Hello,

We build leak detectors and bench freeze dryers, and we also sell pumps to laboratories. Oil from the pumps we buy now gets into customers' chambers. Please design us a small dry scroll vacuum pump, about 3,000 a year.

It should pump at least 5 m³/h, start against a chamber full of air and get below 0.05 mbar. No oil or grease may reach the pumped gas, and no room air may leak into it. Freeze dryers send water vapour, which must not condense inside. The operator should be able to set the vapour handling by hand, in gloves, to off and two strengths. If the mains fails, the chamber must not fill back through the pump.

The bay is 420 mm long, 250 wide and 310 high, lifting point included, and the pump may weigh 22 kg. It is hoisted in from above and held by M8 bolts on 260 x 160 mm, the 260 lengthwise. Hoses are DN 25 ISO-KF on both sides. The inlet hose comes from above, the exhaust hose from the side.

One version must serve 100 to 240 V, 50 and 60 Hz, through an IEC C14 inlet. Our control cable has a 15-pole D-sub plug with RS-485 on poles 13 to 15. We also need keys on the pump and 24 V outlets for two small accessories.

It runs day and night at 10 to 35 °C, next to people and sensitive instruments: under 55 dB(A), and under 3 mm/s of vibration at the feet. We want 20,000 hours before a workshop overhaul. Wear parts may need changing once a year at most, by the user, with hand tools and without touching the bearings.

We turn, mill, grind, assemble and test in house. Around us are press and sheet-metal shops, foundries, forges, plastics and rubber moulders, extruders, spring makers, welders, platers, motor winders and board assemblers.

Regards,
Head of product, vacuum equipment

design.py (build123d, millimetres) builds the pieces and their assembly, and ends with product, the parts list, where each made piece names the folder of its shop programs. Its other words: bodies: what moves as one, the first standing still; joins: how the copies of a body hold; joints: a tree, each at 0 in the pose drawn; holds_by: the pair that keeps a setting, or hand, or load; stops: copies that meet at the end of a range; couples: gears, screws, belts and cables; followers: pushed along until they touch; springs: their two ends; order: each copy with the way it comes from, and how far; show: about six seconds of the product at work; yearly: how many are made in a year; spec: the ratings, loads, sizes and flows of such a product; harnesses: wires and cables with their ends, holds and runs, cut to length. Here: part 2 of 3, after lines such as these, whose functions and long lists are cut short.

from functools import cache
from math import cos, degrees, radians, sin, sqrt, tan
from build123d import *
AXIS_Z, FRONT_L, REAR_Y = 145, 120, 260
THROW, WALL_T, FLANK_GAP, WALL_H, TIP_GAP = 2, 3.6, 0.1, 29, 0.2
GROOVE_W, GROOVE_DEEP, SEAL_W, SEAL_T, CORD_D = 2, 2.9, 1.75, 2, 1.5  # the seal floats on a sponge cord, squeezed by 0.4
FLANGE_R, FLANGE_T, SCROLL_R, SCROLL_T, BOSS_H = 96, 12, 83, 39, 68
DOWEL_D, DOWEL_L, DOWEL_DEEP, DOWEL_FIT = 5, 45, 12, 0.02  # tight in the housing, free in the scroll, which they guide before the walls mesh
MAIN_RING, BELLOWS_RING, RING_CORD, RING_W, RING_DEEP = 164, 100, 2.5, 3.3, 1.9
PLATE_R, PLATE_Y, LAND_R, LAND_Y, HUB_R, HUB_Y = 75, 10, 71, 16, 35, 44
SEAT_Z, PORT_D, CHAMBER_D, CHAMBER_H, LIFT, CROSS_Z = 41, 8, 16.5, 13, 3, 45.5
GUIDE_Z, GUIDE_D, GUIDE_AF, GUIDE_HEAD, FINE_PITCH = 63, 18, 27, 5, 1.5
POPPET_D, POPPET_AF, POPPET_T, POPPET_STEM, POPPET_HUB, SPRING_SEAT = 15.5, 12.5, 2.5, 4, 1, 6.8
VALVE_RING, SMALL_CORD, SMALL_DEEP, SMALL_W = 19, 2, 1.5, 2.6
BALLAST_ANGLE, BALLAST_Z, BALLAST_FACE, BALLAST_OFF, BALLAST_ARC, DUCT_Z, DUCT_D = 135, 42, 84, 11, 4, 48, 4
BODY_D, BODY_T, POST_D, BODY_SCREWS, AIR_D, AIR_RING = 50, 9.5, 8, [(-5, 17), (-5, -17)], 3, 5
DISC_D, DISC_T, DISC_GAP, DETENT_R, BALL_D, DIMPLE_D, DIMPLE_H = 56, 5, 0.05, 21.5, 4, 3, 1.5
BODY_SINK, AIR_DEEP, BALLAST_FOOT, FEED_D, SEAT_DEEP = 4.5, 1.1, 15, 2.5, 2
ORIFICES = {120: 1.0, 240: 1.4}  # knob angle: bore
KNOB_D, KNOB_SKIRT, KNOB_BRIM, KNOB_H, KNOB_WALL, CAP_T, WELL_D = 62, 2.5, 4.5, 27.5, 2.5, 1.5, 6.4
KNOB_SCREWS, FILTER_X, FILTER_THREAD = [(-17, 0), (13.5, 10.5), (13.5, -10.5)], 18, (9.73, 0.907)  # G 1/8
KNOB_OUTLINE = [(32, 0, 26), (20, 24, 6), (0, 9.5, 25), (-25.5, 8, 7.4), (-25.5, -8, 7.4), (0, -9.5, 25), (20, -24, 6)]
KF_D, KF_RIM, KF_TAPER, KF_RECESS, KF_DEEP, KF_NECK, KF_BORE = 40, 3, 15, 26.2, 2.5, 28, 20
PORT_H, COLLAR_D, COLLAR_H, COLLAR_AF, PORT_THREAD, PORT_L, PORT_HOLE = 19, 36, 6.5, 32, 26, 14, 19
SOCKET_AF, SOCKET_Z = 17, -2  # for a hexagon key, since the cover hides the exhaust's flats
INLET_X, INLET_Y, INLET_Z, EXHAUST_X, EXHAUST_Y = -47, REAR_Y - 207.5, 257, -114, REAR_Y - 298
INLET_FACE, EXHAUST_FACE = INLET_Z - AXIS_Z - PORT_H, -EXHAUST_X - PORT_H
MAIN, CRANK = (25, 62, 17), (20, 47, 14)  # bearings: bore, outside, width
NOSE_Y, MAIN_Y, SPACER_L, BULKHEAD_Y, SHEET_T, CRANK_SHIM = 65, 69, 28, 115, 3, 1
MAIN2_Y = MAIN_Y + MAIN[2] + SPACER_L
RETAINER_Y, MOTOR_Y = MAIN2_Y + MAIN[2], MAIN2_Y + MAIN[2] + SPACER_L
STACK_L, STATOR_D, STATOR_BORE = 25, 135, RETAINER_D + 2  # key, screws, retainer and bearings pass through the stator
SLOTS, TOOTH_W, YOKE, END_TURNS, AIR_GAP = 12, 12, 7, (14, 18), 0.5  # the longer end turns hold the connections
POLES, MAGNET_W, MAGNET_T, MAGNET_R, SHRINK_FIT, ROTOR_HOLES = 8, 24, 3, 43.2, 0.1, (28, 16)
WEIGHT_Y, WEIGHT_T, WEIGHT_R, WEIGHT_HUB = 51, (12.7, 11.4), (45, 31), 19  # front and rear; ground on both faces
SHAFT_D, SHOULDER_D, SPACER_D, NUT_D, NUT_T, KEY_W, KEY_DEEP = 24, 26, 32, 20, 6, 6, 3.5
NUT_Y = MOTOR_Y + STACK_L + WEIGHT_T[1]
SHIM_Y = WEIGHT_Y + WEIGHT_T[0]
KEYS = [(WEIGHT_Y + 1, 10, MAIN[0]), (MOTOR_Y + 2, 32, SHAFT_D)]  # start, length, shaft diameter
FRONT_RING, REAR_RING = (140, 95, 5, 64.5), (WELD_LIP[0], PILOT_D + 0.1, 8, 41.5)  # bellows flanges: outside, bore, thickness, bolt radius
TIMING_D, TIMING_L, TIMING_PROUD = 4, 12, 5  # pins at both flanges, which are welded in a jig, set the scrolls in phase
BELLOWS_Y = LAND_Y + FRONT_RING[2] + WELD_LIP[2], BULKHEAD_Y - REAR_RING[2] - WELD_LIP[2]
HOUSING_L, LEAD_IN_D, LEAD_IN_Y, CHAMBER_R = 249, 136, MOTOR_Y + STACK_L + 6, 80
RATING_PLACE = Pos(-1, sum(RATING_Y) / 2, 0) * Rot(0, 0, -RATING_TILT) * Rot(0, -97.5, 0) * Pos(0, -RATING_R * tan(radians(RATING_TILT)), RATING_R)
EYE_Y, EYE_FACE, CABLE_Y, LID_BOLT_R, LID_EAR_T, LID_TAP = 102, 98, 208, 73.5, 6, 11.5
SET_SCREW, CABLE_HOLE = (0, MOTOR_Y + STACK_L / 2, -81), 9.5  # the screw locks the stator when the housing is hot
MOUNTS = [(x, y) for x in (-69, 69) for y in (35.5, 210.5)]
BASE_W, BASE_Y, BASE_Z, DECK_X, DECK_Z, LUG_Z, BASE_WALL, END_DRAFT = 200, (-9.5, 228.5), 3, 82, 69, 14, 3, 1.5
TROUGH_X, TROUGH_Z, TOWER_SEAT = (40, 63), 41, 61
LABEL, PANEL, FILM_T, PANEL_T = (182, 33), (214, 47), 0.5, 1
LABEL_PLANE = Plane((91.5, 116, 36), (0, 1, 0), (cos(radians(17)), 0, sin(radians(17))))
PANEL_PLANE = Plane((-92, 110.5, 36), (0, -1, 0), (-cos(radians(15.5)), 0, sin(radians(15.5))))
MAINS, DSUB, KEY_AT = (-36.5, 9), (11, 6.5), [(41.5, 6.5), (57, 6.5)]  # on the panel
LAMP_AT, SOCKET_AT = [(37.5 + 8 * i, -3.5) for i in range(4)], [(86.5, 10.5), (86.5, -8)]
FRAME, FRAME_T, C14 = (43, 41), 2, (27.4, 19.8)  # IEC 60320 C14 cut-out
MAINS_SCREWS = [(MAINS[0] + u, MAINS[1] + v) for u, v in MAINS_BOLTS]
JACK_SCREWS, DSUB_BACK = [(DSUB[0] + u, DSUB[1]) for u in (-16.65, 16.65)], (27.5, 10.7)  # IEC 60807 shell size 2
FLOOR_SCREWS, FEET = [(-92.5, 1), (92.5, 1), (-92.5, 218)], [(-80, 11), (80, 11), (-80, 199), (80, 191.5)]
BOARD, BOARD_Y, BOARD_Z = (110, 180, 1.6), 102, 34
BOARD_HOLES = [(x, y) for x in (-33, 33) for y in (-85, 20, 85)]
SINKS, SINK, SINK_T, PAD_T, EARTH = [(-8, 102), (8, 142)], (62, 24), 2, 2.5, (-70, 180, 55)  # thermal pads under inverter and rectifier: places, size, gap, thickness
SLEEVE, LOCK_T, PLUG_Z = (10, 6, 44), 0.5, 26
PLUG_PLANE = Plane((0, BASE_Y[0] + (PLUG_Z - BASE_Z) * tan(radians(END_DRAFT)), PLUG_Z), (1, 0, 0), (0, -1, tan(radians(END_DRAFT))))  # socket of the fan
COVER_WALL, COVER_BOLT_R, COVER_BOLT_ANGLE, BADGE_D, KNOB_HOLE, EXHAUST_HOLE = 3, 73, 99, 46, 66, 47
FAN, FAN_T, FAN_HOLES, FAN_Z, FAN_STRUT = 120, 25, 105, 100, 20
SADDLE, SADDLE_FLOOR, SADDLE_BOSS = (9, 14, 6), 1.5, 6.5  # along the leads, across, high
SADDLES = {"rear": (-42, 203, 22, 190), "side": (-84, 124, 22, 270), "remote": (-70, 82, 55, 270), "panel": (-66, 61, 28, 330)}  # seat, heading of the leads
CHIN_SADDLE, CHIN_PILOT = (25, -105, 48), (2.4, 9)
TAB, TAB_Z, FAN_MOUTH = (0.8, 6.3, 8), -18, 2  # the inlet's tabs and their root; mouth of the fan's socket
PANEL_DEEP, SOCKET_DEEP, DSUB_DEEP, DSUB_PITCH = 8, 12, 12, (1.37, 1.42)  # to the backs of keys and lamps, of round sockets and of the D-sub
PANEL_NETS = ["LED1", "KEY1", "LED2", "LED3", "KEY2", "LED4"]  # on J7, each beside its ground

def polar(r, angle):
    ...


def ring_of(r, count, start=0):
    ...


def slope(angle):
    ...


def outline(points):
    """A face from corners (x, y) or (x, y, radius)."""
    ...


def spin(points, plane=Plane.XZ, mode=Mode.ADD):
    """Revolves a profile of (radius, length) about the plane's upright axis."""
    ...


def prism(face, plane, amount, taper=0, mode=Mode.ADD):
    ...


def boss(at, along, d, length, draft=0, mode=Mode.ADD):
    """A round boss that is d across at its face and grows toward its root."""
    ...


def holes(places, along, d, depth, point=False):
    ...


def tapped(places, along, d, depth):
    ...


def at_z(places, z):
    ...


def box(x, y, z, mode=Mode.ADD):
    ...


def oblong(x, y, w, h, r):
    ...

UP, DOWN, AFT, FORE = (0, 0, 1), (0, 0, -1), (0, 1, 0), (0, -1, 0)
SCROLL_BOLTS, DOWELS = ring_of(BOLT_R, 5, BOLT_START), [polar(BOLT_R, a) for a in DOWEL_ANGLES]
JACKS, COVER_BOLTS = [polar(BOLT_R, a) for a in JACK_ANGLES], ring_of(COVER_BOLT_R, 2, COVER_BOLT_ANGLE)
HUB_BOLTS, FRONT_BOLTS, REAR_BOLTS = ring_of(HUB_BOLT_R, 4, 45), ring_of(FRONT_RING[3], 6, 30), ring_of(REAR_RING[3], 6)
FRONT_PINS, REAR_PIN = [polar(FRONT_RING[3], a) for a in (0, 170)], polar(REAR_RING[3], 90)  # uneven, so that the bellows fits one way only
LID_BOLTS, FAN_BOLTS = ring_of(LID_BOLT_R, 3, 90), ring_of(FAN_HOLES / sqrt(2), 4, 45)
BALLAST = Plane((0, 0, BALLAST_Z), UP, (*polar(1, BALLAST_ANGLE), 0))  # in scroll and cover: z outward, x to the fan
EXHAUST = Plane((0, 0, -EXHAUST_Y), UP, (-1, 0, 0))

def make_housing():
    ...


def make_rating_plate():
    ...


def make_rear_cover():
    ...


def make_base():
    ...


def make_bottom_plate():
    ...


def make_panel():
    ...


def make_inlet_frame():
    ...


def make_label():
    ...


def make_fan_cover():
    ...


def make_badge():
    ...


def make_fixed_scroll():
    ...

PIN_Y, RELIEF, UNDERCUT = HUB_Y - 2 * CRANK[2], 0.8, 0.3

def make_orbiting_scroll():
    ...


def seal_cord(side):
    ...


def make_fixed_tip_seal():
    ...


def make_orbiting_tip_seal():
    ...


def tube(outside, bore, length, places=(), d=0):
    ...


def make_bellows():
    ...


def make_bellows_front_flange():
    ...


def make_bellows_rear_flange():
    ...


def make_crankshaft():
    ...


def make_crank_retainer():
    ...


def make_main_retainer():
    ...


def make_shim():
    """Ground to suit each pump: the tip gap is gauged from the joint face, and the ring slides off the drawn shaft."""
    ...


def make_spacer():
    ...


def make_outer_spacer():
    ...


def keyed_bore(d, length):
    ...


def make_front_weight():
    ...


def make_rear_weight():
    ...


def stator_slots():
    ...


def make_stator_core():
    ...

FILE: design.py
def make_winding():
    inner, outer = STATOR_BORE / 2 + 2, STATOR_D / 2 - YOKE + 0.5
    with BuildPart() as part:
        extrude(stator_slots(), STACK_L)
        for foot, top in ((0, -END_TURNS[0]), (STACK_L, STACK_L + END_TURNS[1])):
            spin([(inner, foot), (outer, foot), (outer, top, 2), (inner, top, 2)])
    return part.part


def make_rotor_core():
    with BuildPart() as part:
        with BuildSketch():
            Circle(STATOR_BORE / 2 - AIR_GAP)
            with PolarLocations(MAGNET_R, POLES):
                Rectangle(MAGNET_T + 0.2, MAGNET_W + 0.3, mode=Mode.SUBTRACT)
            with PolarLocations(ROTOR_HOLES[0], POLES):
                Circle(ROTOR_HOLES[1] / 2, mode=Mode.SUBTRACT)
        extrude(amount=STACK_L)
        keyed_bore(SHAFT_D, STACK_L)
    return part.part


# ---- Ports and valves

KF_BACK = PORT_H - KF_RIM - (KF_D - KF_NECK) / 2 * slope(KF_TAPER)
PORT_OUT = [(PORT_THREAD / 2 - 1.2, -PORT_L), (PORT_THREAD / 2, 1.2 - PORT_L), (PORT_THREAD / 2, -3), (PORT_THREAD / 2 - 1.1, -3), (PORT_THREAD / 2 - 1.1, 0), (COLLAR_D / 2, 0),
            (COLLAR_D / 2, COLLAR_H), (KF_NECK / 2, COLLAR_H), (KF_NECK / 2, KF_BACK), (KF_D / 2, PORT_H - KF_RIM), (KF_D / 2, PORT_H)]
PORT_IN = [(KF_RECESS / 2, PORT_H), (KF_RECESS / 2, PORT_H - KF_DEEP), (KF_BORE / 2, PORT_H - KF_DEEP), (KF_BORE / 2, SOCKET_Z), (SOCKET_AF / 2 - 1, SOCKET_Z), (SOCKET_AF / 2 - 1, -PORT_L)]
FLAT_Z = 2.5


def make_port_flange():
    """DN 25 ISO-KF."""
    with BuildPart() as part:
        spin(PORT_OUT + PORT_IN)
        with BuildSketch():
            RegularPolygon(SOCKET_AF / 2 + 0.1, 6, major_radius=False)
        extrude(amount=-PORT_L, mode=Mode.SUBTRACT)
        for side in (1, -1):  # spanner flats
            box(sorted((side * COLLAR_AF / 2, side * KF_D)), (-20, 20), (FLAT_Z, COLLAR_H), Mode.SUBTRACT)
    return part.part


GUIDE_L = GUIDE_Z - SEAT_Z - CHAMBER_H
NOSE_L, NOSE_BORE, NOSE_DEEP = GUIDE_Z - SEAT_Z - POPPET_T - POPPET_HUB - LIFT, POPPET_STEM + 0.2, 8
GUIDE = [(SPRING_SEAT / 2, -NOSE_L), (SPRING_SEAT / 2, -GUIDE_L), (GUIDE_D / 2 - 1.2, -GUIDE_L), (GUIDE_D / 2, 1.2 - GUIDE_L), (GUIDE_D / 2, -3), (GUIDE_D / 2 - 1.1, -3), (GUIDE_D / 2 - 1.1, 0)]
SPRING_D, SPRING_WIRE, DETENT_D, DETENT_WIRE = 8, 0.5, 3.8, 0.5
BALL_Z = BODY_T + DISC_GAP - sqrt(BALL_D ** 2 - DIMPLE_D ** 2) / 2
DETENT_L = round(BALL_Z - sqrt(BALL_D ** 2 - (DETENT_D - 2 * DETENT_WIRE) ** 2) / 2, 1)
POST_H = BODY_T + DISC_T + 2 * DISC_GAP


def make_valve_guide():  # its nose centres the spring, guides the plate's stem and stops the lift
    with BuildPart() as part:
        spin([(0, -NOSE_L), *GUIDE, (0, 0)])
        holes([(0, 0, -NOSE_L)], UP, NOSE_BORE, NOSE_DEEP, point=True)
        with BuildSketch():
            RegularPolygon(GUIDE_AF / 2, 6, major_radius=False)
        extrude(amount=GUIDE_HEAD)
    return part.part


def make_valve_plate():
    with BuildPart() as part:
        with BuildSketch():
            Circle(POPPET_D / 2)
            Rectangle(POPPET_AF, POPPET_AF, mode=Mode.INTERSECT)  # gas passes the flats
        extrude(amount=POPPET_T)
        boss((0, 0, POPPET_T), UP, SPRING_SEAT, POPPET_HUB)
        boss((0, 0, POPPET_T), UP, POPPET_STEM, CHAMBER_H - LIFT - POPPET_T)
    return part.part


def make_valve_spring():
    return tube(SPRING_D, SPRING_D - 2 * SPRING_WIRE, CHAMBER_H - POPPET_T)


def make_detent_spring():
    return tube(DETENT_D, DETENT_D - 2 * DETENT_WIRE, DETENT_L)


def make_ballast_body():
    with BuildPart() as part:
        spin([(0, 0), (BODY_D / 2, 0), (BODY_D / 2, BODY_T), (POST_D / 2, BODY_T), (POST_D / 2, POST_H), (0, POST_H)])
        tapped([(0, 0, POST_H)], DOWN, 5, 8)
        holes(at_z(BODY_SCREWS, 0), UP, 4.5, BODY_T)
        holes(at_z(BODY_SCREWS, BODY_T), DOWN, 8, BODY_SINK)
        holes([(BALLAST_OFF, 0, 0)], UP, AIR_D, BODY_T)
        holes([(BALLAST_OFF, 0, 0)], UP, PORT_D, SEAT_DEEP)  # the plate lifts at 0.13 bar
        holes([(BALLAST_OFF, 0, BODY_T)], DOWN, AIR_RING + 3, AIR_DEEP)
        holes([(-DETENT_R, 0, 0)], UP, BALL_D + 0.2, BODY_T)
    return part.part


def make_ballast_disc():
    with BuildPart() as part:
        add(tube(DISC_D, POST_D + 0.1, DISC_T, KNOB_SCREWS, 3))
        holes(at_z(ring_of(DETENT_R, 3, 180), 0), UP, DIMPLE_D, DIMPLE_H, point=True)
        for angle, d in ORIFICES.items():
            holes([(*polar(BALLAST_OFF, -angle), 0)], UP, d, DISC_T)
    return part.part


def knob_outline(inset):
    face = outline(KNOB_OUTLINE)
    return Face(face.outer_wire().offset_2d(-inset)) if inset else face


def cap_outline(play):
    with BuildSketch() as cap:
        add(knob_outline(3 - play))
        with Locations((FILTER_X, 0)):
            Circle(7.3 - play, mode=Mode.SUBTRACT)
        add(oblong(FILTER_X + 10 + play, 0, 20, 60, 1), mode=Mode.SUBTRACT)
        fillet(vertices().group_by(Axis.X)[-1], 1 + play)
    return cap.face()


def make_knob():
    floor, roof, skirt = KNOB_H - CAP_T, KNOB_H - CAP_T - KNOB_WALL, DISC_D / 2 + 0.2
    with BuildPart() as part:
        spin([(0, -KNOB_SKIRT), (KNOB_D / 2, -KNOB_SKIRT), (KNOB_D / 2 - 0.2, KNOB_BRIM, 0.6), (0, KNOB_BRIM)])
        prism(knob_outline(0), Plane.XY.offset(KNOB_BRIM), KNOB_H - KNOB_BRIM, 2.5)
        fillet(edges().group_by(Axis.Z)[-1], 0.8)
        spin([(0, -KNOB_SKIRT), (skirt + 0.1, -KNOB_SKIRT), (skirt, 0), (skirt - 1.2, 0), (skirt - 1.3, 2), (0, 2)], mode=Mode.SUBTRACT)
        prism((knob_outline(KNOB_WALL) - oblong(-23, 0, 20, 30, 1)).face(), Plane.XY, roof, 2.2, Mode.SUBTRACT)  # air gallery
        prism(cap_outline(0.2), Plane.XY.offset(floor), CAP_T, mode=Mode.SUBTRACT)
        boss((FILTER_X, 0, roof - 3), UP, 15.5, 3, 2)
        for x, y in KNOB_SCREWS:  # screw wells
            boss((x, y, 0), UP, 10.4, roof, 0.6)
            boss((x, y, KNOB_WALL), UP, WELL_D - 0.5, floor - KNOB_WALL - 3, 0.62, Mode.SUBTRACT)
        holes(at_z(KNOB_SCREWS, floor), DOWN, WELL_D, 3)
        holes(at_z(KNOB_SCREWS, 0), UP, 3.4, KNOB_WALL)
        holes([(FILTER_X, 0, KNOB_H)], DOWN, FILTER_THREAD[0], KNOB_H - roof + 3)
    return part.part


def make_knob_cap():
    with BuildPart() as part:
        prism(cap_outline(0), Plane.XY, CAP_T)
        for x, y in KNOB_SCREWS:  # ribbed pegs, pressed into the wells
            boss((x, y, 0), DOWN, WELL_D + 0.1, 3)
            for size in ((WELL_D + 0.5, 1.2), (1.2, WELL_D + 0.5)):
                prism(oblong(x, y, *size, 0.5), Plane.XY, -3)
        holes(at_z(KNOB_SCREWS, 0), DOWN, WELL_D - 2.4, 3)
    return part.part


# ---- Electronics

def make_drive_board():
    with BuildPart() as part:
        prism(oblong(0, 0, *BOARD[:2], 3), Plane.XY, BOARD[2])
        holes(at_z(BOARD_HOLES, 0), UP, 3.2, BOARD[2])
    return part.part


def make_thermal_pad():
    with BuildPart() as part:
        prism(oblong(0, 0, *SINK, 3), Plane.XY, PAD_T)
    return part.part


# ---- Bought parts

def turned(profile):
    with BuildPart() as part:
        spin(profile)
    return part.part


def pin(d, length):
    return turned([(0, 0), (d / 2, 0), (d / 2, length), (0, length)])


@cache
def screw(d, length, button=False):
    head, high = (1.9 * d, 0.55 * d) if button else ({3: 5.5, 4: 7, 5: 8.5, 6: 10}[d], d)
    with BuildPart() as part:
        spin([(0, -length), (d / 2, -length), (d / 2, 0), (head / 2, 0), (head / 2, high * (0.2 if button else 0.9)), (head * (0.25 if button else 0.45), high), (0, high)])
        with BuildSketch(Plane.XY.offset(high)):
            RegularPolygon(d * (0.26 if button else 0.4), 6, major_radius=False)
        extrude(amount=-high * 0.55, mode=Mode.SUBTRACT)
    return part.part


def set_screw(d, length):
    with BuildPart() as part:
        spin([(0, -length), (d / 3, -length), (d / 2, d / 6 - length), (d / 2, 0), (0, 0)])
        with BuildSketch():
            RegularPolygon(d / 4, 6, major_radius=False)
        extrude(amount=-d / 2, mode=Mode.SUBTRACT)
    return part.part


def o_ring(bore, cord):
    return Torus((bore + cord) / 2, cord / 2)


def bearing(bore, outside, width):
    """Inner ring, and outer ring with its shields."""
    land = bore / 2 + (outside - bore) * 0.16
    rim = outside / 2 - (land - bore / 2)
    return tube(2 * land, bore, width), turned([(land + 0.05, 0.3), (rim, 0.3), (rim, 0), (outside / 2, 0), (outside / 2, width), (rim, width), (rim, width - 0.3), (land + 0.05, width - 0.3)])


def locknut():
    with BuildPart() as part:
        spin([(NUT_D / 2, 0), (13, 0), (16, 1.7), (16, NUT_T), (NUT_D / 2, NUT_T)])
        with PolarLocations(16, 4):
            Box(4, 4, 20, mode=Mode.SUBTRACT)
    return part.part


def key(length):
    return extrude(Plane.YZ * Pos(0, length / 2) * SlotOverall(length, KEY_W, rotation=90), KEY_W)


def fan_frame():
    with BuildPart() as part:
        prism(oblong(0, 0, FAN, FAN, 7.5) - Face(Wire.make_circle(58)), Plane.XY, FAN_T)
        spin([(0, 0), (21, 0), (21, 4), (4, 4), (4, 18), (0, 18)])
        with Locations((0, 0, 1.5)), PolarLocations(39, 4, FAN_STRUT):
            Box(40, 4, 3)
        holes(at_z(FAN_BOLTS, 0), UP, 4.4, FAN_T)
    return part.part


def fan_impeller():
    with BuildPart() as part:
        with Locations((0, 0, 14)), PolarLocations(38, 7):
            Box(42, 32, 1.6, rotation=(30, 0, 0))
        Cylinder(56.5, 60, mode=Mode.INTERSECT)
        spin([(0, 18.05), (4.03, 18.05), (4.03, 4.5), (23, 4.5), (23, 23.5), (0, 23.5)])
    return part.part


def eye_bolt():
    """For lifting; it may be unscrewed once the pump stands."""
    with BuildPart() as part:
        spin([(0, -13), (4, -13), (4, 0), (10, 0), (10, 3), (7, 7), (0, 7)])
        with Locations(Plane.YZ.shift_origin((0, 0, 18))):
            Torus(14, 4)
    return part.part


def ballast_filter():
    with BuildPart() as part:
        spin([(3, -7), (FILTER_THREAD[0] / 2, -7), (FILTER_THREAD[0] / 2, 0), (5.5, 0), (5.5, 3.5), (4.5, 3.5), (4.5, 7, 2.5), (0, 7), (0, 5), (3, 5)])
        with BuildSketch():
            RegularPolygon(6, 6, major_radius=False)
            Circle(3, mode=Mode.SUBTRACT)
        extrude(amount=3.5)
    return part.part


def mains_inlet():
    with BuildPart() as part:
        prism(oblong(0, 0, 30, 23, 1.5), Plane.XY, 2)
        prism(oblong(0, 0, C14[0] - 0.2, C14[1] - 0.2, 1), Plane.XY, TAB_Z)
        barb = outline([(-C14[1] / 2 - 0.5, -FRAME_T - 0.05), (C14[1] / 2 + 0.5, -FRAME_T - 0.05), (C14[1] / 2 - 0.2, -8), (0.2 - C14[1] / 2, -8)])
        prism(barb, Plane.YZ.offset(-4), 8)
        prism(outline([(-12.2, -8.2), (12.2, -8.2), (12.2, 3.5), (7.5, 8.2), (-7.5, 8.2), (-12.2, 3.5)]), Plane.XY.offset(-15), 17, mode=Mode.SUBTRACT)
        with Locations(*at_z(C14_PINS, -9)):
            Box(2, 4, 14)
        with Locations(*at_z(C14_PINS, TAB_Z - TAB[2] / 2)):
            Box(*TAB)
    return part.part


def d_sub():
    with BuildPart() as part:
        prism(oblong(0, 0, 39.2, 12.5, 1.5), Plane.XY, 1)
        prism(outline([(-11.3, -4, 2), (11.3, -4, 2), (12.7, 4, 2), (-12.7, 4, 2)]), Plane.XY, 6.5)
        prism(oblong(0, 0, *DSUB_BACK, 2.5), Plane.XY, -DSUB_DEEP)
        holes([((i - 7) * DSUB_PITCH[0], DSUB_PITCH[1] * (-1) ** i, 6.5) for i in range(15)], DOWN, 1.1, 4)
        holes([(u - DSUB[0], 0, 0) for u, _ in JACK_SCREWS], UP, 3.2, 1)
    return part.part


def jack_screw():
    with BuildPart() as part:
        with BuildSketch():
            RegularPolygon(2.4, 6, major_radius=False)
            Circle(1.3, mode=Mode.SUBTRACT)
        extrude(amount=5)
        holes([(0, 0, 0)], UP, 2.6, 5)
        spin([(0, -8), (1.5, -8), (1.5, 0.5), (0, 0.5)])
    return part.part


def push_key():
    with BuildPart() as part:
        prism(oblong(0, 0, 12, 12, 1), Plane.XY, 0.6)
        boss((0, 0, 1.2), DOWN, 8, 0.6, 45)
        prism(oblong(0, 0, 8, 8, 0.5), Plane.XY, -PANEL_DEEP)
    return part.part


def accessory_socket():
    with BuildPart() as part:
        spin([(0, -SOCKET_DEEP), (5, -SOCKET_DEEP), (5, 0), (6.5, 0), (6.5, 1.5), (5, 1.5), (5, 4), (0, 4)])
        prism(oblong(0, 0, 13, 11, 4), Plane.XY.offset(4), 4)
    return part.part


def ring_terminal():
    with BuildPart() as part:
        add(tube(8, 4.3, 0.8))
        box((3, 14), (-2, 2), (0, 0.8))
        box((8, 14), (-2, 2), (0, 3.5))
    return part.part


def fan_socket():
    """M8, female, 3 poles"""
    return turned([(0, -SOCKET_DEEP), (5, -SOCKET_DEEP), (5, 0), (6.5, 0), (6.5, FAN_MOUTH), (4, FAN_MOUTH), (4, FAN_MOUTH - 7), (0, FAN_MOUTH - 7)])


def tie_saddle():
    """The leads lie along x; the tie goes through the tunnel, over the screw's head."""
    length, width, high = SADDLE
    with BuildPart() as part:
        prism(outline([(-width / 2, 0), (width / 2, 0), (width / 2 - 1, high, 1), (1 - width / 2, high, 1)]), Plane.YZ.offset(-length / 2), length)
        box((-2, 2), (-width, width), (high - 2.5, high - 1.2), Mode.SUBTRACT)
        holes([(0, 0, high)], DOWN, 6.2, high - SADDLE_FLOOR)
        holes([(0, 0, 0)], UP, 3.4, SADDLE_FLOOR)
    return part.part


C14_PINS = [(-7, -2), (7, -2), (0, 2)]  # live, neutral, earth
ON_AXIS = Pos(0, 0, AXIS_Z)
FRONT = ON_AXIS * Location(Plane.XZ)
ORBIT, KNOB = FRONT * Pos(THROW, 0), FRONT * Location(BALLAST)
DISC_Z = BALLAST_FACE + BODY_T + DISC_GAP
KNOB_Z, FLIP = DISC_Z + DISC_T, Rot(180, 0, 0)
INLET, OUTLET = ON_AXIS * Pos(INLET_X, INLET_Y, INLET_FACE), FRONT * Location(EXHAUST) * Pos(0, 0, EXHAUST_FACE)
ON_PANEL, ON_BOARD = Location(PANEL_PLANE) * Pos(0, 0, PANEL_T), Pos(0, BOARD_Y, BOARD_Z) * Rot(0, 180, 0)
ON_EARTH, ON_FRONT = Pos(EARTH) * FLIP * Rot(0, 0, 70), Location(PLUG_PLANE)
ON_SADDLE = {**{name: Pos(x, y, z) * Rot(0, 0, heading) * FLIP for name, (x, y, z, heading) in SADDLES.items()}, "chin": FRONT * Pos(CHIN_SADDLE) * FLIP}


def aft(y, x=0, z=0):
    return Pos(x, y, AXIS_Z + z) * Rot(-90, 0, 0)


WINDING_END, WINDING_R = MOTOR_Y + STACK_L + END_TURNS[1], (STATOR_BORE + STATOR_D) / 4 - 2
CUT_OUT_ANGLE, CUT_OUT_SIZE = -15, (9, 5)  # on the end turns, clear of the leads' way to the sleeve

if __name__ == "__main__":
    main_inner, main_outer = bearing(*MAIN)
    crank_inner, crank_outer = bearing(*CRANK)
    nut, spacer, flange, poppet, spring = locknut(), make_spacer(), make_port_flange(), make_valve_plate(), make_valve_spring()
    washer, magnet, dowel = tube(12, 6.4, 1.6), Box(MAGNET_T, MAGNET_W, STACK_L), pin(DOWEL_D, DOWEL_L)
    fan_screw = turned([(0, -38), (0.4, -38), (2.1, -34.6), (2.1, 0), (4, 0), (4, 2), (2.6, 3.5), (0, 3.5)])
    chin_screw = turned([(0, -9.5), (0.3, -9.5), (1.45, -7.2), (1.45, 0), (2.75, 0), (2.75, 1.4), (1.8, 2.4), (0, 2.4)])
    foot, lamp = turned([(0, 0), (9, 0), (7.5, -3), (0, -3)]), turned([(0, -PANEL_DEEP), (1.5, -PANEL_DEEP), (1.5, 0), (2.3, 0), (2, 0.6), (0, 0.8)])
    lock, timing, pad = tube(8, 4.3, LOCK_T), pin(TIMING_D, TIMING_L), make_thermal_pad()
    jack, push, socket, saddle = jack_screw(), push_key(), accessory_socket(), tie_saddle()
    sunk, small_sunk, cord_sunk = RING_DEEP / 2, SMALL_DEEP / 2, (GROOVE_DEEP + SEAL_T - TIP_GAP) / 2
    assembly = Compound(children=[
        ON_AXIS * make_housing(),  # Housing-1
        aft(HOUSING_L) * Rot(0, 0, 180) * make_rear_cover(),  # Rear cover-1
        *[aft(HOUSING_L + LID_EAR_T, x, z) * screw(5, 16) for x, z in LID_BOLTS],  # Rear cover screw
        ON_AXIS * Pos(0, EYE_Y, EYE_FACE) * eye_bolt(),  # Eye bolt-1
        ON_AXIS * RATING_PLACE * make_rating_plate(),  # Rating plate-1
        *[place * flange for place in (INLET, OUTLET)],  # Port flange
        *[place * Pos(0, 0, -small_sunk) * o_ring(PORT_THREAD + 1, SMALL_CORD) for place in (INLET, OUTLET)],  # Port O-ring
        FRONT * make_fixed_scroll(),  # Fixed scroll-1
        FRONT * Pos(0, 0, -TIP_GAP) * make_fixed_tip_seal(),  # Fixed tip seal-1
        FRONT * Pos(0, 0, cord_sunk) * seal_cord(1),  # Fixed seal cord-1
        FRONT * Pos(0, 0, sunk) * o_ring(MAIN_RING, RING_CORD),  # Main O-ring-1
        *[FRONT * Pos(x, y, -DOWEL_DEEP) * dowel for x, y in DOWELS],  # Dowel
        *[FRONT * Pos(x, y, FLANGE_T - 1) * washer for x, y in SCROLL_BOLTS],  # Washer
        *[FRONT * Pos(x, y, FLANGE_T + 0.6) * screw(6, 22) for x, y in SCROLL_BOLTS],  # Scroll screw
        ORBIT * make_orbiting_scroll(),  # Orbiting scroll-1
        ORBIT * Pos(0, 0, WALL_H - SEAL_T) * make_orbiting_tip_seal(),  # Orbiting tip seal-1
        ORBIT * Pos(0, 0, WALL_H - TIP_GAP - cord_sunk) * seal_cord(-1),  # Orbiting seal cord-1
        *[aft(LAND_Y + TIMING_PROUD - TIMING_L, THROW + x, z) * timing for x, z in FRONT_PINS],  # Timing pin
        aft(BULKHEAD_Y - TIMING_PROUD, *REAR_PIN) * timing,  # Timing pin-3
        aft(LAND_Y, THROW) * make_bellows_front_flange(),  # Bellows front flange-1

        aft(BELLOWS_Y[0]) * make_bellows(),  # Bellows-1
        aft(BULKHEAD_Y - REAR_RING[2]) * make_bellows_rear_flange(),  # Bellows rear flange-1
        *[place * o_ring(BELLOWS_RING, RING_CORD) for place in (aft(LAND_Y - sunk, THROW), aft(BULKHEAD_Y - sunk))],  # Bellows O-ring
        *[aft(LAND_Y + FRONT_RING[2], THROW + x, z) * lock for x, z in FRONT_BOLTS],  # Lock washer
        *[aft(LAND_Y + FRONT_RING[2] + LOCK_T, THROW + x, z) * screw(4, 12) for x, z in FRONT_BOLTS],  # Bellows screw
        aft(0) * make_crankshaft(),  # Crankshaft-1
        *[aft(PIN_Y + i * CRANK[2], THROW) * crank_inner for i in (0, 1)],  # Crank bearing inner
        *[aft(PIN_Y + i * CRANK[2], THROW) * crank_outer for i in (0, 1)],  # Crank bearing outer
        *[place * nut for place in (aft(PIN_Y, THROW) * FLIP, aft(NUT_Y))],  # Locknut
        aft(PIN_Y - CRANK_SHIM, THROW) * tube(CRANK[1] - 0.2, 37, CRANK_SHIM),  # Crank shim-1
        aft(HUB_Y, THROW) * make_crank_retainer(),  # Crank retainer-1
        *[aft(HUB_Y + SHEET_T, THROW + x, z) * lock for x, z in HUB_BOLTS],  # Lock washer
        *[aft(HUB_Y + SHEET_T + LOCK_T, THROW + x, z) * screw(4, 12, True) for x, z in HUB_BOLTS],  # Hub screw
        aft(KEYS[0][0], KEYS[0][2] / 2 - KEY_DEEP) * key(KEYS[0][1]),  # Front key-1
        aft(KEYS[1][0], KEYS[1][2] / 2 - KEY_DEEP) * key(KEYS[1][1]),  # Rear key-1
        aft(WEIGHT_Y) * make_front_weight(),  # Front weight-1
        aft(SHIM_Y) * make_shim(),  # Shim-1
        *[aft(y) * main_inner for y in (MAIN_Y, MAIN2_Y)],  # Main bearing inner
        *[aft(y) * main_outer for y in (MAIN_Y, MAIN2_Y)],  # Main bearing outer
        *[aft(y + MAIN[2]) * spacer for y in (MAIN_Y, MAIN2_Y)],  # Spacer
        aft(MAIN_Y + MAIN[2]) * make_outer_spacer(),  # Outer spacer-1
        aft(RETAINER_Y) * make_main_retainer(),  # Main retainer-1
        *[aft(RETAINER_Y + SHEET_T, x, z) * screw(5, 25) for x, z in REAR_BOLTS],  # Retainer screw
        aft(MOTOR_Y) * make_stator_core(),  # Stator core-1
        Pos(0, SET_SCREW[1], AXIS_Z - (STATOR_D + SHRINK_FIT) / 2 - 12) * FLIP * set_screw(6, 12),  # Stator screw-1
        aft(MOTOR_Y) * make_winding(),  # Winding-1
        aft(WINDING_END, *polar(WINDING_R, CUT_OUT_ANGLE)) * pin(*CUT_OUT_SIZE),  # Thermal switch-1
        Pos(0, CABLE_Y, TROUGH_Z - 2 * BASE_WALL) * tube(*SLEEVE),  # Lead sleeve-1
        aft(MOTOR_Y) * make_rotor_core(),  # Rotor core-1
        *[aft(MOTOR_Y + STACK_L / 2) * Rot(0, 0, 360 / POLES * i) * Pos(MAGNET_R, 0) * magnet for i in range(POLES)],  # Magnet
        aft(MOTOR_Y + STACK_L) * make_rear_weight(),  # Rear weight-1
        *[place * poppet for place in (FRONT * Pos(0, 0, SEAT_Z), KNOB * Pos(BALLAST_OFF, 0, BALLAST_FACE) * FLIP)],  # Valve plate
        *[place * spring for place in (FRONT * Pos(0, 0, SEAT_Z + POPPET_T), KNOB * Pos(BALLAST_OFF, 0, BALLAST_FACE - CHAMBER_H))],  # Valve spring
        *[place * Pos(0, 0, -small_sunk) * o_ring(VALVE_RING + 1, SMALL_CORD) for place in (FRONT * Pos(0, 0, GUIDE_Z), KNOB * Pos(BALLAST_OFF, 0, BALLAST_FACE))],  # Valve O-ring
        FRONT * Pos(0, 0, GUIDE_Z) * make_valve_guide(),  # Valve guide-1
        KNOB * Pos(0, 0, BALLAST_FACE) * make_ballast_body(),  # Ballast body-1
        *[KNOB * Pos(x, y, BALLAST_FACE + BODY_T - BODY_SINK) * screw(4, 12) for x, y in BODY_SCREWS],  # Body screw
        KNOB * Pos(BALLAST_OFF, 0, DISC_Z - 0.6) * o_ring(AIR_RING, 1.5),  # Ballast O-ring-1
        KNOB * Pos(-DETENT_R, 0, BALLAST_FACE) * make_detent_spring(),  # Detent spring-1
        KNOB * Pos(-DETENT_R, 0, BALLAST_FACE + BALL_Z) * Sphere(BALL_D / 2),  # Detent ball-1
        KNOB * Pos(0, 0, DISC_Z) * make_ballast_disc(),  # Ballast disc-1
        KNOB * Pos(0, 0, BALLAST_FACE + POST_H) * tube(10, 5.3, 1),  # Pivot washer-1
        KNOB * Pos(0, 0, BALLAST_FACE + POST_H + 1) * screw(5, 8),  # Pivot screw-1
        KNOB * Pos(0, 0, KNOB_Z) * make_knob(),  # Knob-1
        *[KNOB * Pos(x, y, KNOB_Z + KNOB_WALL) * screw(3, 6) for x, y in KNOB_SCREWS],  # Knob screw
        KNOB * Pos(0, 0, KNOB_Z + KNOB_H - CAP_T) * make_knob_cap(),  # Knob cap-1
        KNOB * Pos(FILTER_X, 0, KNOB_Z + KNOB_H) * ballast_filter(),  # Ballast filter-1
        FRONT * make_fan_cover(),  # Fan cover-1
        FRONT * Pos(0, 0, FRONT_L - FILM_T) * make_badge(),  # Badge-1
        *[FRONT * Pos(x, y, BOSS_H + COVER_WALL) * washer for x, y in COVER_BOLTS],  # Washer
        *[FRONT * Pos(x, y, BOSS_H + COVER_WALL + 1.6) * screw(6, 16) for x, y in COVER_BOLTS],  # Cover screw
        FRONT * Pos(0, 0, FAN_Z - FAN_T) * fan_frame(),  # Fan frame-1
        FRONT * Pos(0, 0, FAN_Z - FAN_T) * fan_impeller(),  # Fan impeller-1
        *[FRONT * Pos(x, y, FAN_Z - FAN_T) * FLIP * fan_screw for x, y in FAN_BOLTS],  # Fan screw
        make_base(),  # Base-1
        *[Pos(x, y, TOWER_SEAT) * FLIP * screw(6, 20) for x, y in MOUNTS],  # Base screw
        Location(LABEL_PLANE) * make_label(),  # Label-1
        Location(PANEL_PLANE) * make_panel(),  # Panel-1
        ON_PANEL * Pos(MAINS) * make_inlet_frame(),  # Inlet frame-1
        ON_PANEL * Pos(*MAINS, FRAME_T) * mains_inlet(),  # Mains inlet-1
        *[ON_PANEL * Pos(u, v, FRAME_T) * screw(3, 8, True) for u, v in MAINS_SCREWS],  # Frame screw
        ON_PANEL * Pos(DSUB) * d_sub(),  # Remote socket-1
        *[ON_PANEL * Pos(u, v, 1) * jack for u, v in JACK_SCREWS],  # Jack screw
        *[ON_PANEL * Pos(p) * push for p in KEY_AT],  # Push switch
        *[ON_PANEL * Pos(p) * lamp for p in LAMP_AT],  # Lamp
        *[ON_PANEL * Pos(p) * socket for p in SOCKET_AT],  # Accessory socket
        *[Pos(x, y, BOARD_Z) * pad for x, y in SINKS],  # Thermal pad
        ON_BOARD * make_drive_board(),  # Drive board-1
        *[ON_BOARD * Pos(x, y, BOARD[2]) * screw(3, 8) for x, y in BOARD_HOLES],  # Board screw
        ON_EARTH * ring_terminal(),  # Earth terminal-1
        Pos(EARTH) * FLIP * Pos(0, 0, 0.8) * lock,  # Lock washer-11
        Pos(EARTH) * FLIP * Pos(0, 0, 0.8 + LOCK_T) * screw(4, 8),  # Earth screw-1
        ON_FRONT * fan_socket(),  # Fan socket-1
        *[place * saddle for place in ON_SADDLE.values()],  # Tie saddle
        *[ON_SADDLE[name] * Pos(0, 0, SADDLE_FLOOR) * screw(3, 8, True) for name in SADDLES],  # Saddle screw
        ON_SADDLE["chin"] * Pos(0, 0, SADDLE_FLOOR) * chin_screw,  # Chin screw-1
        Pos(0, 0, BASE_Z) * make_bottom_plate(),  # Bottom plate-1
        *[Pos(x, y, BASE_Z) * FLIP * screw(3, 8, True) for x, y in FLOOR_SCREWS],  # Plate screw
        *[Pos(x, y, BASE_Z) * foot for x, y in FEET],  # Foot
    ])


def point(place, x=0, y=0, z=0):
    return [round(v, 2) for v in (place * Pos(x, y, z)).position]


def copies(name, count, first=1):
    return [f"{name}-{i}" for i in range(first, first + count)]


def made(name, material, finish, **more):
    return {name: {"folder": name.lower().replace(" ", "_"), "material": material, "finish": finish, **more}}


def thread(male, d, pitch, start, end):
    return {"male": male, "d": d, "pitch": pitch, "from": list(start), "to": list(end)}


def put(names, way=None, travel=300, **more):
    return {"put": [names] if isinstance(names, str) else names, **({"from": list(way), "travel": travel} if way else {}), **more}


OUT, PANEL_OUT = list((KNOB * Pos(0, 0, 1)).position - KNOB.position), list(PANEL_PLANE.z_dir)
INWARD, LEFT, RIGHT = [-v for v in PANEL_OUT], (-1, 0, 0), (1, 0, 0)
ANODISED, STEEL, STAINLESS = "dark grey anodised aluminium", "steel", "stainless steel"
IN_VACUUM = ["Housing-1", "Fixed scroll-1", "Orbiting scroll-1", "Fixed tip seal-1", "Orbiting tip seal-1", "Bellows-1", "Bellows front flange-1", "Bellows rear flange-1", "Port flange-1",
             "Fixed seal cord-1", "Orbiting seal cord-1", *copies("Timing pin", 2),
             "Ballast body-1", "Valve spring-2", "Main O-ring-1", "Port O-ring-1", "Valve O-ring-2", *copies("Valve plate", 2), *copies("Bellows O-ring", 2), *copies("Bellows screw", 6), *copies("Lock washer", 6)]

# ---- Wiring

def toward(place, x=0, y=0, z=0):
    return [round(v, 3) for v in (place * Pos(x, y, z)).position - place.position]


def wire_end(copy, by, place, out=DOWN, **more):
    """The wires leave along out, in the axes of the place."""
    return {"on": copy, "by": by, "at": point(place), "out": toward(place, *out), **more}


def board_plug(ref, after="Board screw-6", threaded=False):
    """Leads that are threaded through a small hole get their housing afterwards."""
    return {"board": "Drive board-1", "ref": ref, "after": after, "fitted_in_place": threaded}


def tie(name, d, **more):
    """A tie on one of the saddles, round a bundle that is d across."""
    place = ON_SADDLE[name]
    return {"tie": f"Tie saddle-{list(ON_SADDLE).index(name) + 1}", "at": point(place, z=SADDLE[2] + d / 2), "along": toward(place, 1), **more}


def on_turns(angle, off=0):
    """A place behind the winding's end turns, with y round toward the lead sleeve and z aft."""
    return aft(WINDING_END + off, *polar(WINDING_R, angle)) * Rot(0, 0, -angle)


LIVE_TAB, NEUTRAL_TAB, EARTH_TAB = (ON_PANEL * Pos(MAINS) * Pos(u, v, FRAME_T + TAB_Z - TAB[2] / 2) for u, v in C14_PINS)
CUPS = {str(13 + i): ON_PANEL * Pos(DSUB) * Pos(-2 * DSUB_PITCH[0] * (i + 1), -DSUB_PITCH[1], -DSUB_DEEP) for i in range(3)}
PANEL_LEADS = {"LED1": ("red", 32), "KEY1": ("white", 34), "LED2": ("orange", 28), "LED3": ("yellow", 28), "KEY2": ("grey", 34), "LED4": ("violet", 32)}  # colour, length to the tie
PANEL_PARTS = {**{f"KEY{i + 1}": (f"Push switch-{i + 1}", at) for i, at in enumerate(KEY_AT)}, **{f"LED{i + 1}": (f"Lamp-{i + 1}", at) for i, at in enumerate(LAMP_AT)}}
FAN_WIRES = [("+24V", 1, "red", 0.17), ("FAN-", 3, "black", 0.17), ("TACHO", 4, "yellow", 0.01)]  # net, M8 pin, colour, amps
FAN_EXIT = FRONT * Rot(0, 0, FAN_STRUT - 90) * Pos(FAN / 2 / cos(radians(FAN_STRUT)), 0, FAN_Z - FAN_T + 1.5)  # where the lowest strut meets the frame
COILS_AT, TAPE_AT = on_turns(-35), on_turns(-58, 2.5)

HARNESSES = [
    {"name": "Earth", "after": "Earth screw-1",  # fitted first, and longer than live and neutral, so that it lets go last
     "ends": {"inlet": wire_end("Mains inlet-1", "flag 6.3", EARTH_TAB, FORE),
              "stud": wire_end("Earth screw-1", "ring M4", ON_EARTH * Pos(14, 0, 2), RIGHT, drawn="Earth terminal-1")},
     "runs": [["inlet", 70, [-67, 147, 24], [-60, 150, 34], [-60, 156, 49], "stud"]],
     "wires": [["PE", "inlet.1", "stud.1", "1 mm2 green-yellow"]]},
    {"name": "Mains", "after": "Board screw-6",  # ahead of the fuse, so it is sized for the inlet's 10 A
     "ends": {"inlet": wire_end("Mains inlet-1", "flag 6.3", LIVE_TAB * Pos(-C14_PINS[0][0], 0), FORE, pins={"L": point(LIVE_TAB), "N": point(NEUTRAL_TAB)}), "J1": board_plug("J1")},
     "runs": [{"via": ["inlet", 55, [-78, 154, 22], [-84, 168, 25], "J1"], "cover": "twisted"}],
     "wires": [["L", "inlet.L", "J1.2", "1 mm2 brown", 4], ["N", "inlet.N", "J1.1", "1 mm2 blue", 4]]},
    {"name": "Motor", "after": "Lead sleeve-1",  # the thermal switch is live, so its leads go with the phases
     "ends": {"coils": wire_end("Winding-1", "lead", COILS_AT, (0, 1, 1)), "switch": wire_end("Thermal switch-1", "lead", on_turns(CUT_OUT_ANGLE, 3) * Pos(0, CUT_OUT_SIZE[0] / 2), AFT),
              "J2": board_plug("J2", "Base screw-4", threaded=True)},
     "holds": {"turns": {"by": "tape", "on": "Winding-1", "at": point(TAPE_AT), "along": toward(TAPE_AT, y=1)},  # glass tape, varnished with the winding
               "rear": tie("rear", 5, after="Base screw-4"), "side": tie("side", 5, after="Base screw-4")},
     "runs": [["coils", 24, "turns"], ["switch", 40, point(COILS_AT, z=6), "turns"],
              {"via": ["turns", 140, [0, CABLE_Y, 78], [0, CABLE_Y, 36], [-12, 207, 17], "rear", 112, [-70, 194, 13], [-86, 170, 11], "side"], "cover": "sleeve"},
              ["side", 44, [-86, 105, 17], "J2"]],
     "wires": [*[[net, f"coils.{i + 1}", f"J2.{5 - i}", f"0.5 mm2 silicone 600 V {colour}", 1.2] for i, (net, colour) in enumerate(zip("UVW", ("brown", "black", "grey")))],
               *[[net, f"switch.{i + 1}", f"J2.{2 - i}", "0.25 mm2 PTFE 600 V white", 0.01] for i, net in enumerate(("ENABLE", "RUN"))]]},
    {"name": "Panel", "after": "Earth screw-1",  # the upper tie keeps the remote line away from the motor's plug
     "ends": {**{net: wire_end(copy, "lead", ON_PANEL * Pos(*at, -PANEL_DEEP)) for net, (copy, at) in PANEL_PARTS.items()},
              "remote": wire_end("Remote socket-1", "solder", CUPS["14"], pins={n: point(cup) for n, cup in CUPS.items()}),
              "J4": board_plug("J4"), "J7": board_plug("J7", threaded=True)},
     "holds": {"upper": tie("remote", 2), "lower": tie("panel", 4.5)},
     "runs": [*[[net, length, "lower"] for net, (_, length) in PANEL_LEADS.items()], ["lower", 55, [-46, 48, 12], "J7"],
              {"via": ["remote", 36, [-70, 100, 43], "upper", 48, [-76, 70, 34], "lower", 36, [-54, 52, 12], "J4"], "cover": "twisted"}],
     "wires": [*[[net, f"{net}.1", f"J7.{2 * i + 1}", f"AWG26 {PANEL_LEADS[net][0]}", 0.01] for i, net in enumerate(PANEL_NETS)],
               *[["GND", f"{net}.2", f"J7.{2 * i + 2}", "AWG26 black", 0.01] for i, net in enumerate(PANEL_NETS)],
               *[[net, f"remote.{13 + i}", f"J4.{i + 1}", f"AWG26 {colour}", 0.06] for i, (net, colour) in enumerate((("A", "green"), ("B", "blue"), ("GND", "black")))]]},
    *[{"name": f"Accessory {i + 1}", "after": "Board screw-6",  # J5 and J6 are in parallel: either plug may go to either
       "ends": {"socket": wire_end(f"Accessory socket-{i + 1}", "lead", ON_PANEL * Pos(*SOCKET_AT[i], -SOCKET_DEEP)), ref: board_plug(ref, threaded=True)},
       "runs": [{"via": ["socket", *route, ref], "cover": "twisted"}],
       "wires": [["ACC-", "socket.1", f"{ref}.1", "AWG24 blue", 0.06], ["+24V", "socket.2", f"{ref}.2", "AWG24 brown", 0.06]]}
      for i, (ref, route) in enumerate((("J5", [55, [-64, 21, 30], [-56, 25, 13]]), ("J6", [50, [-68, 17, 17], [-57, 15, 12]])))],
    {"name": "Fan feed", "after": "Board screw-6",
     "ends": {"socket": wire_end("Fan socket-1", "lead", ON_FRONT * Pos(0, 0, -SOCKET_DEEP)), "J3": board_plug("J3", threaded=True)},
     "runs": [["socket", 50, [10, 9, 20], [11, 14, 11], "J3"]],
     "wires": [[net, f"socket.{n}", f"J3.{i + 1}", f"AWG24 {colour}", amps] for i, (net, n, colour, amps) in enumerate(FAN_WIRES)]},
    {"name": "Fan", "after": "Fan screw-4",  # the loop in the chin lets the cover come off far enough to reach the plug
     "ends": {"fan": wire_end("Fan frame-1", "lead", FAN_EXIT, RIGHT), "plug": wire_end("Fan socket-1", "M8 3", ON_FRONT * Pos(0, 0, FAN_MOUTH), UP, exit=LEFT)},
     "holds": {"chin": tie("chin", 2.6)},
     "runs": [{"via": ["fan", 72, [32, -66, 62], [38, -48, 46], "chin", 140, [-35, -40, 42], [-47, -33, 31], "plug"], "cover": "sleeve"}],
     "wires": [[net, f"fan.{i + 1}", f"plug.{n}", f"AWG26 {colour}", amps] for i, (net, n, colour, amps) in enumerate(FAN_WIRES)]},
]

product = {
    "name": "Dry scroll vacuum pump",
    "yearly": 3000,
    "pieces": {
        **made("Housing", "aluminium A356", "aluminium"),  # its pores are sealed with resin, a step that is left out
        **made("Rear cover", "aluminium A380", "aluminium"),
        **made("Base", "aluminium A380", "aluminium"),
        **made("Bottom plate", "galvanised steel DX51D", "zinc steel"),
        **made("Panel", "aluminium 5052-H32", "#a9b1b5 paint"),
        **made("Inlet frame", "aluminium 5052-H32", "aluminium"),
        **made("Label", "PET", "#dde3ea plastic"),
        **made("Rating plate", "PET", "white plastic"),
        **made("Badge", "PET", "white plastic"),
        **made("Fan cover", "PA6-GF30", "#cc2030 plastic"),
        **made("Fixed scroll", "aluminium 6061-T6", ANODISED),
        **made("Orbiting scroll", "aluminium 6061-T6", ANODISED),
        **made("Fixed tip seal", "PTFE", "#c9a25a plastic"),  # both seals are of a filled grade
        **made("Orbiting tip seal", "PTFE", "#c9a25a plastic"),
        **made("Bellows", "stainless steel 316L", STAINLESS),
        **made("Bellows front flange", "stainless steel 304", STAINLESS),
        **made("Bellows rear flange", "stainless steel 304", STAINLESS),
        **made("Crankshaft", "alloy steel 42CrMo4", "blackened steel"),
        **made("Crank retainer", "mild steel S235", "zinc steel"),
        **made("Main retainer", "mild steel S235", "zinc steel"),
        **made("Shim", "steel C45", "blackened steel"),
        **made("Spacer", "steel C45", "blackened steel"),
        **made("Outer spacer", "steel C45", "blackened steel"),
        **made("Front weight", "mild steel S235", "blackened steel"),
        **made("Rear weight", "mild steel S235", "blackened steel"),
        **made("Stator core", "electrical steel M400-50A", STEEL),
        **made("Winding", "copper winding", "copper"),
        **made("Rotor core", "electrical steel M400-50A", STEEL),
        **made("Port flange", "stainless steel 304", STAINLESS, threads=[thread(True, PORT_THREAD, FINE_PITCH, (0, 0, -3), (0, 0, -PORT_L))]),
        **made("Valve guide", "stainless steel 303", STAINLESS, threads=[thread(True, GUIDE_D, FINE_PITCH, (0, 0, -3), (0, 0, -GUIDE_L))]),
        **made("Valve plate", "rubber FKM", "black rubber"),
        **made("Valve spring", "stainless steel 304", STAINLESS),
        **made("Detent spring", "stainless steel 304", STAINLESS),
        **made("Ballast body", "aluminium 6061-T6", "aluminium"),
        **made("Ballast disc", "brass C360", "brass"),
        **made("Knob", "PA6-GF30", "#2a2b2f plastic"),
        **made("Knob cap", "TPE", "#2a2b2f plastic"),
        **made("Drive board", "FR4", "green plastic"),
        **made("Thermal pad", "silicone", "grey rubber"),
        **{name: {"bought": size} for name, size in {
            "Rear cover screw": "ISO4762 M5x16", "Scroll screw": "ISO4762 M6x22", "Cover screw": "ISO4762 M6x16", "Base screw": "ISO4762 M6x20",
            "Stator screw": "ISO4026 M6x12", "Body screw": "ISO4762 M4x12", "Retainer screw": "ISO4762 M5x25", "Pivot screw": "ISO4762 M5x8",
            "Knob screw": "ISO4762 M3x6", "Board screw": "ISO4762 M3x8", "Earth screw": "ISO4762 M4x8", "Hub screw": "ISO7380 M4x12",
            "Frame screw": "ISO7380 M3x8", "Plate screw": "ISO7380 M3x8", "Saddle screw": "ISO7380 M3x8", "Fan screw": "TAPPING 4.2x38", "Chin screw": "TAPPING 2.9x9.5",
            "Washer": "ISO7089 M6", "Pivot washer": "ISO7089 M5", "Dowel": "ISO2338 5x45", "Detent ball": "BALL 4", "Foot": "FOOT 18x3"}.items()},
        **{name: {"bought": f"ORING {size}", "material": "rubber FKM"} for name, size in {
            "Main O-ring": "164x2.5", "Bellows O-ring": "100x2.5", "Port O-ring": "27x2", "Valve O-ring": "20x2", "Ballast O-ring": "5x1.5"}.items()},
        # Each pair stands back to back, and is matched with play enough to be lightly preloaded once it is shrunk in and clamped
        **{f"{name} bearing {ring}": {"bought": f"sealed angular contact ball bearing {size}", "material": "steel", "finish": STEEL}
           for name, size in (("Main", "7305, 25 x 62 x 17"), ("Crank", "7204, 20 x 47 x 14")) for ring in ("inner", "outer")},
        **{f"{name} seal cord": {"bought": "silicone sponge cord 1.5, cut to length", "material": "foam", "finish": "white rubber"} for name in ("Fixed", "Orbiting")},
        **{f"Fan {half}": {"bought": "axial fan 120 x 120 x 25, 24 V 4 W, with tacho lead", "material": "PBT-GF30", "finish": "black plastic", "grams": 80} for half in ("frame", "impeller")},
        "Locknut": {"bought": "self-locking bearing locknut KM4, M20 x 1", "material": "steel", "finish": STEEL, "threads": [thread(False, NUT_D, 1, (0, 0, 0), (0, 0, NUT_T))]},
        "Front key": {"bought": "parallel key DIN 6885 A 6 x 6 x 10", "material": "steel", "finish": STEEL},
        "Rear key": {"bought": "parallel key DIN 6885 A 6 x 6 x 32", "material": "steel", "finish": STEEL},
        "Timing pin": {"bought": "ISO2338 4x12", "material": "stainless steel 304", "finish": STAINLESS},
        "Thermal switch": {"bought": "insulated thermal switch for windings, opens at 105 C, 250 V 2.5 A", "material": "PBT-GF30", "finish": "white plastic", "grams": 2},
        "Crank shim": {"bought": "shim ring DIN 988 37 x 47 x 1", "material": "steel", "finish": STEEL},  # picked so that the retainer clamps the outer rings
        "Bellows screw": {"bought": "ISO4762 M4x12", "material": "stainless steel 316", "finish": STAINLESS},
        "Lock washer": {"bought": "serrated lock washer DIN 6798 A 4.3", "material": "stainless steel 304", "finish": STAINLESS},
        "Magnet": {"bought": "NdFeB block magnet 25 x 24 x 3, 150 C", "material": "magnet NdFeB", "finish": "nickel", "grams": 13.5},
        "Eye bolt": {"bought": "eye bolt DIN 580 M8", "material": "steel", "finish": "zinc steel", "threads": [thread(True, 8, 1.25, (0, 0, 0), (0, 0, -13))]},
        "Ballast filter": {"bought": "sintered bronze filter G 1/8", "material": "brass", "finish": "brass", "threads": [thread(True, *FILTER_THREAD, (0, 0, 0), (0, 0, -7))]},
        "Mains inlet": {"bought": "snap-in mains inlet IEC 60320 C14, 250 V 10 A, tabs 6.3", "material": "PA6", "finish": "black plastic", "grams": 12},
        "Remote socket": {"bought": "D-sub socket, 15 poles, solder cups", "material": "steel", "finish": "nickel", "grams": 10},
        "Jack screw": {"bought": "D-sub jack screw M3 x 8", "material": "brass", "finish": "nickel", "threads": [thread(True, 3, 0.5, (0, 0, 0), (0, 0, -8))]},
        "Push switch": {"bought": "self-adhesive key switch 12 x 12, 24 V 50 mA, with leads", "material": "PC", "finish": "#33363a plastic", "grams": 1},
        "Lamp": {"bought": "panel LED 3 mm, 2 V 10 mA, with leads", "material": "PC", "finish": "#d8dcd8 plastic", "grams": 0.3},
        "Accessory socket": {"bought": "panel socket M10 x 1 with dust cap, 24 V, with leads", "material": "PA6", "finish": "black plastic", "grams": 5, "threads": [thread(True, 10, 1, (0, 0, 0), (0, 0, -SOCKET_DEEP))]},
        "Earth terminal": {"bought": "crimp ring terminal M4", "material": "copper", "finish": "tin"},
        "Fan socket": {"bought": "M8 panel socket, 3 poles, thread M10 x 1, 24 V, with leads", "material": "PA6", "finish": "black plastic", "grams": 6, "threads": [thread(True, 10, 1, (0, 0, 0), (0, 0, -SOCKET_DEEP))]},
        "Tie saddle": {"bought": "screw-down saddle for cable ties, 14 x 9 x 6, for M3", "material": "PA6", "finish": "white plastic", "grams": 0.5},
        "Lead sleeve": {"bought": "silicone tube 6 x 10", "material": "silicone", "finish": "black rubber"},
    },
    "bodies": {
        "frame": ["Housing-1"],
        "shaft": ["Crankshaft-1", "Front key-1", "Rear key-1", "Front weight-1", "Rear weight-1", "Shim-1", "Rotor core-1", *copies("Magnet", POLES),
                  *copies("Locknut", 2), *copies("Spacer", 2), *copies("Main bearing inner", 2), *copies("Crank bearing inner", 2)],
        "orbiter": ["Orbiting scroll-1", "Orbiting tip seal-1", "Orbiting seal cord-1", *copies("Timing pin", 2), "Bellows front flange-1", "Bellows O-ring-1", "Crank retainer-1", "Crank shim-1",
                    *copies("Lock washer", 10), *copies("Bellows screw", 6), *copies("Hub screw", 4), *copies("Crank bearing outer", 2)],
        "impeller": ["Fan impeller-1"],
        "knob": ["Ballast disc-1", "Knob-1", "Knob cap-1", "Ballast filter-1", *copies("Knob screw", 3)],
        "ball": ["Detent ball-1"],
        "exhaust plate": ["Valve plate-1"],
        "ballast plate": ["Valve plate-2"],
    },
    "joins": [
        ["Bellows-1", "Bellows rear flange-1", "weld"],
        ["Thermal switch-1", "Winding-1", "glue"], ["Rating plate-1", "Housing-1", "glue"],
        ["Winding-1", "Stator core-1", "glue"],  # wound over slot liners, which are drawn as part of it, and varnished
        ["Stator core-1", "Housing-1", "press"],  # shrunk into the heated housing
        ["Knob cap-1", "Knob-1", "press"], ["Lead sleeve-1", "Housing-1", "press"],
        *[[name, "Housing-1", "press"] for name in ("Timing pin-3", *copies("Dowel", 2), *copies("Main bearing outer", 2))],
        *[[name, "Crankshaft-1", "press"] for name in copies("Crank bearing inner", 2)],
        *[[name, "Orbiting scroll-1", "press"] for name in copies("Crank bearing outer", 2) + copies("Timing pin", 2)],
        *[[name, "Rotor core-1", "glue"] for name in copies("Magnet", POLES)],
        ["Badge-1", "Fan cover-1", "glue"], ["Mains inlet-1", "Inlet frame-1", "snap"],
        *[[name, "Base-1", "glue"] for name in ("Label-1", "Panel-1", *copies("Thermal pad", 2))],
        *[[name, "Panel-1", "glue"] for name in copies("Push switch", 2) + copies("Lamp", 4)],
        *[[name, "Bottom plate-1", "glue"] for name in copies("Foot", 4)],
    ],
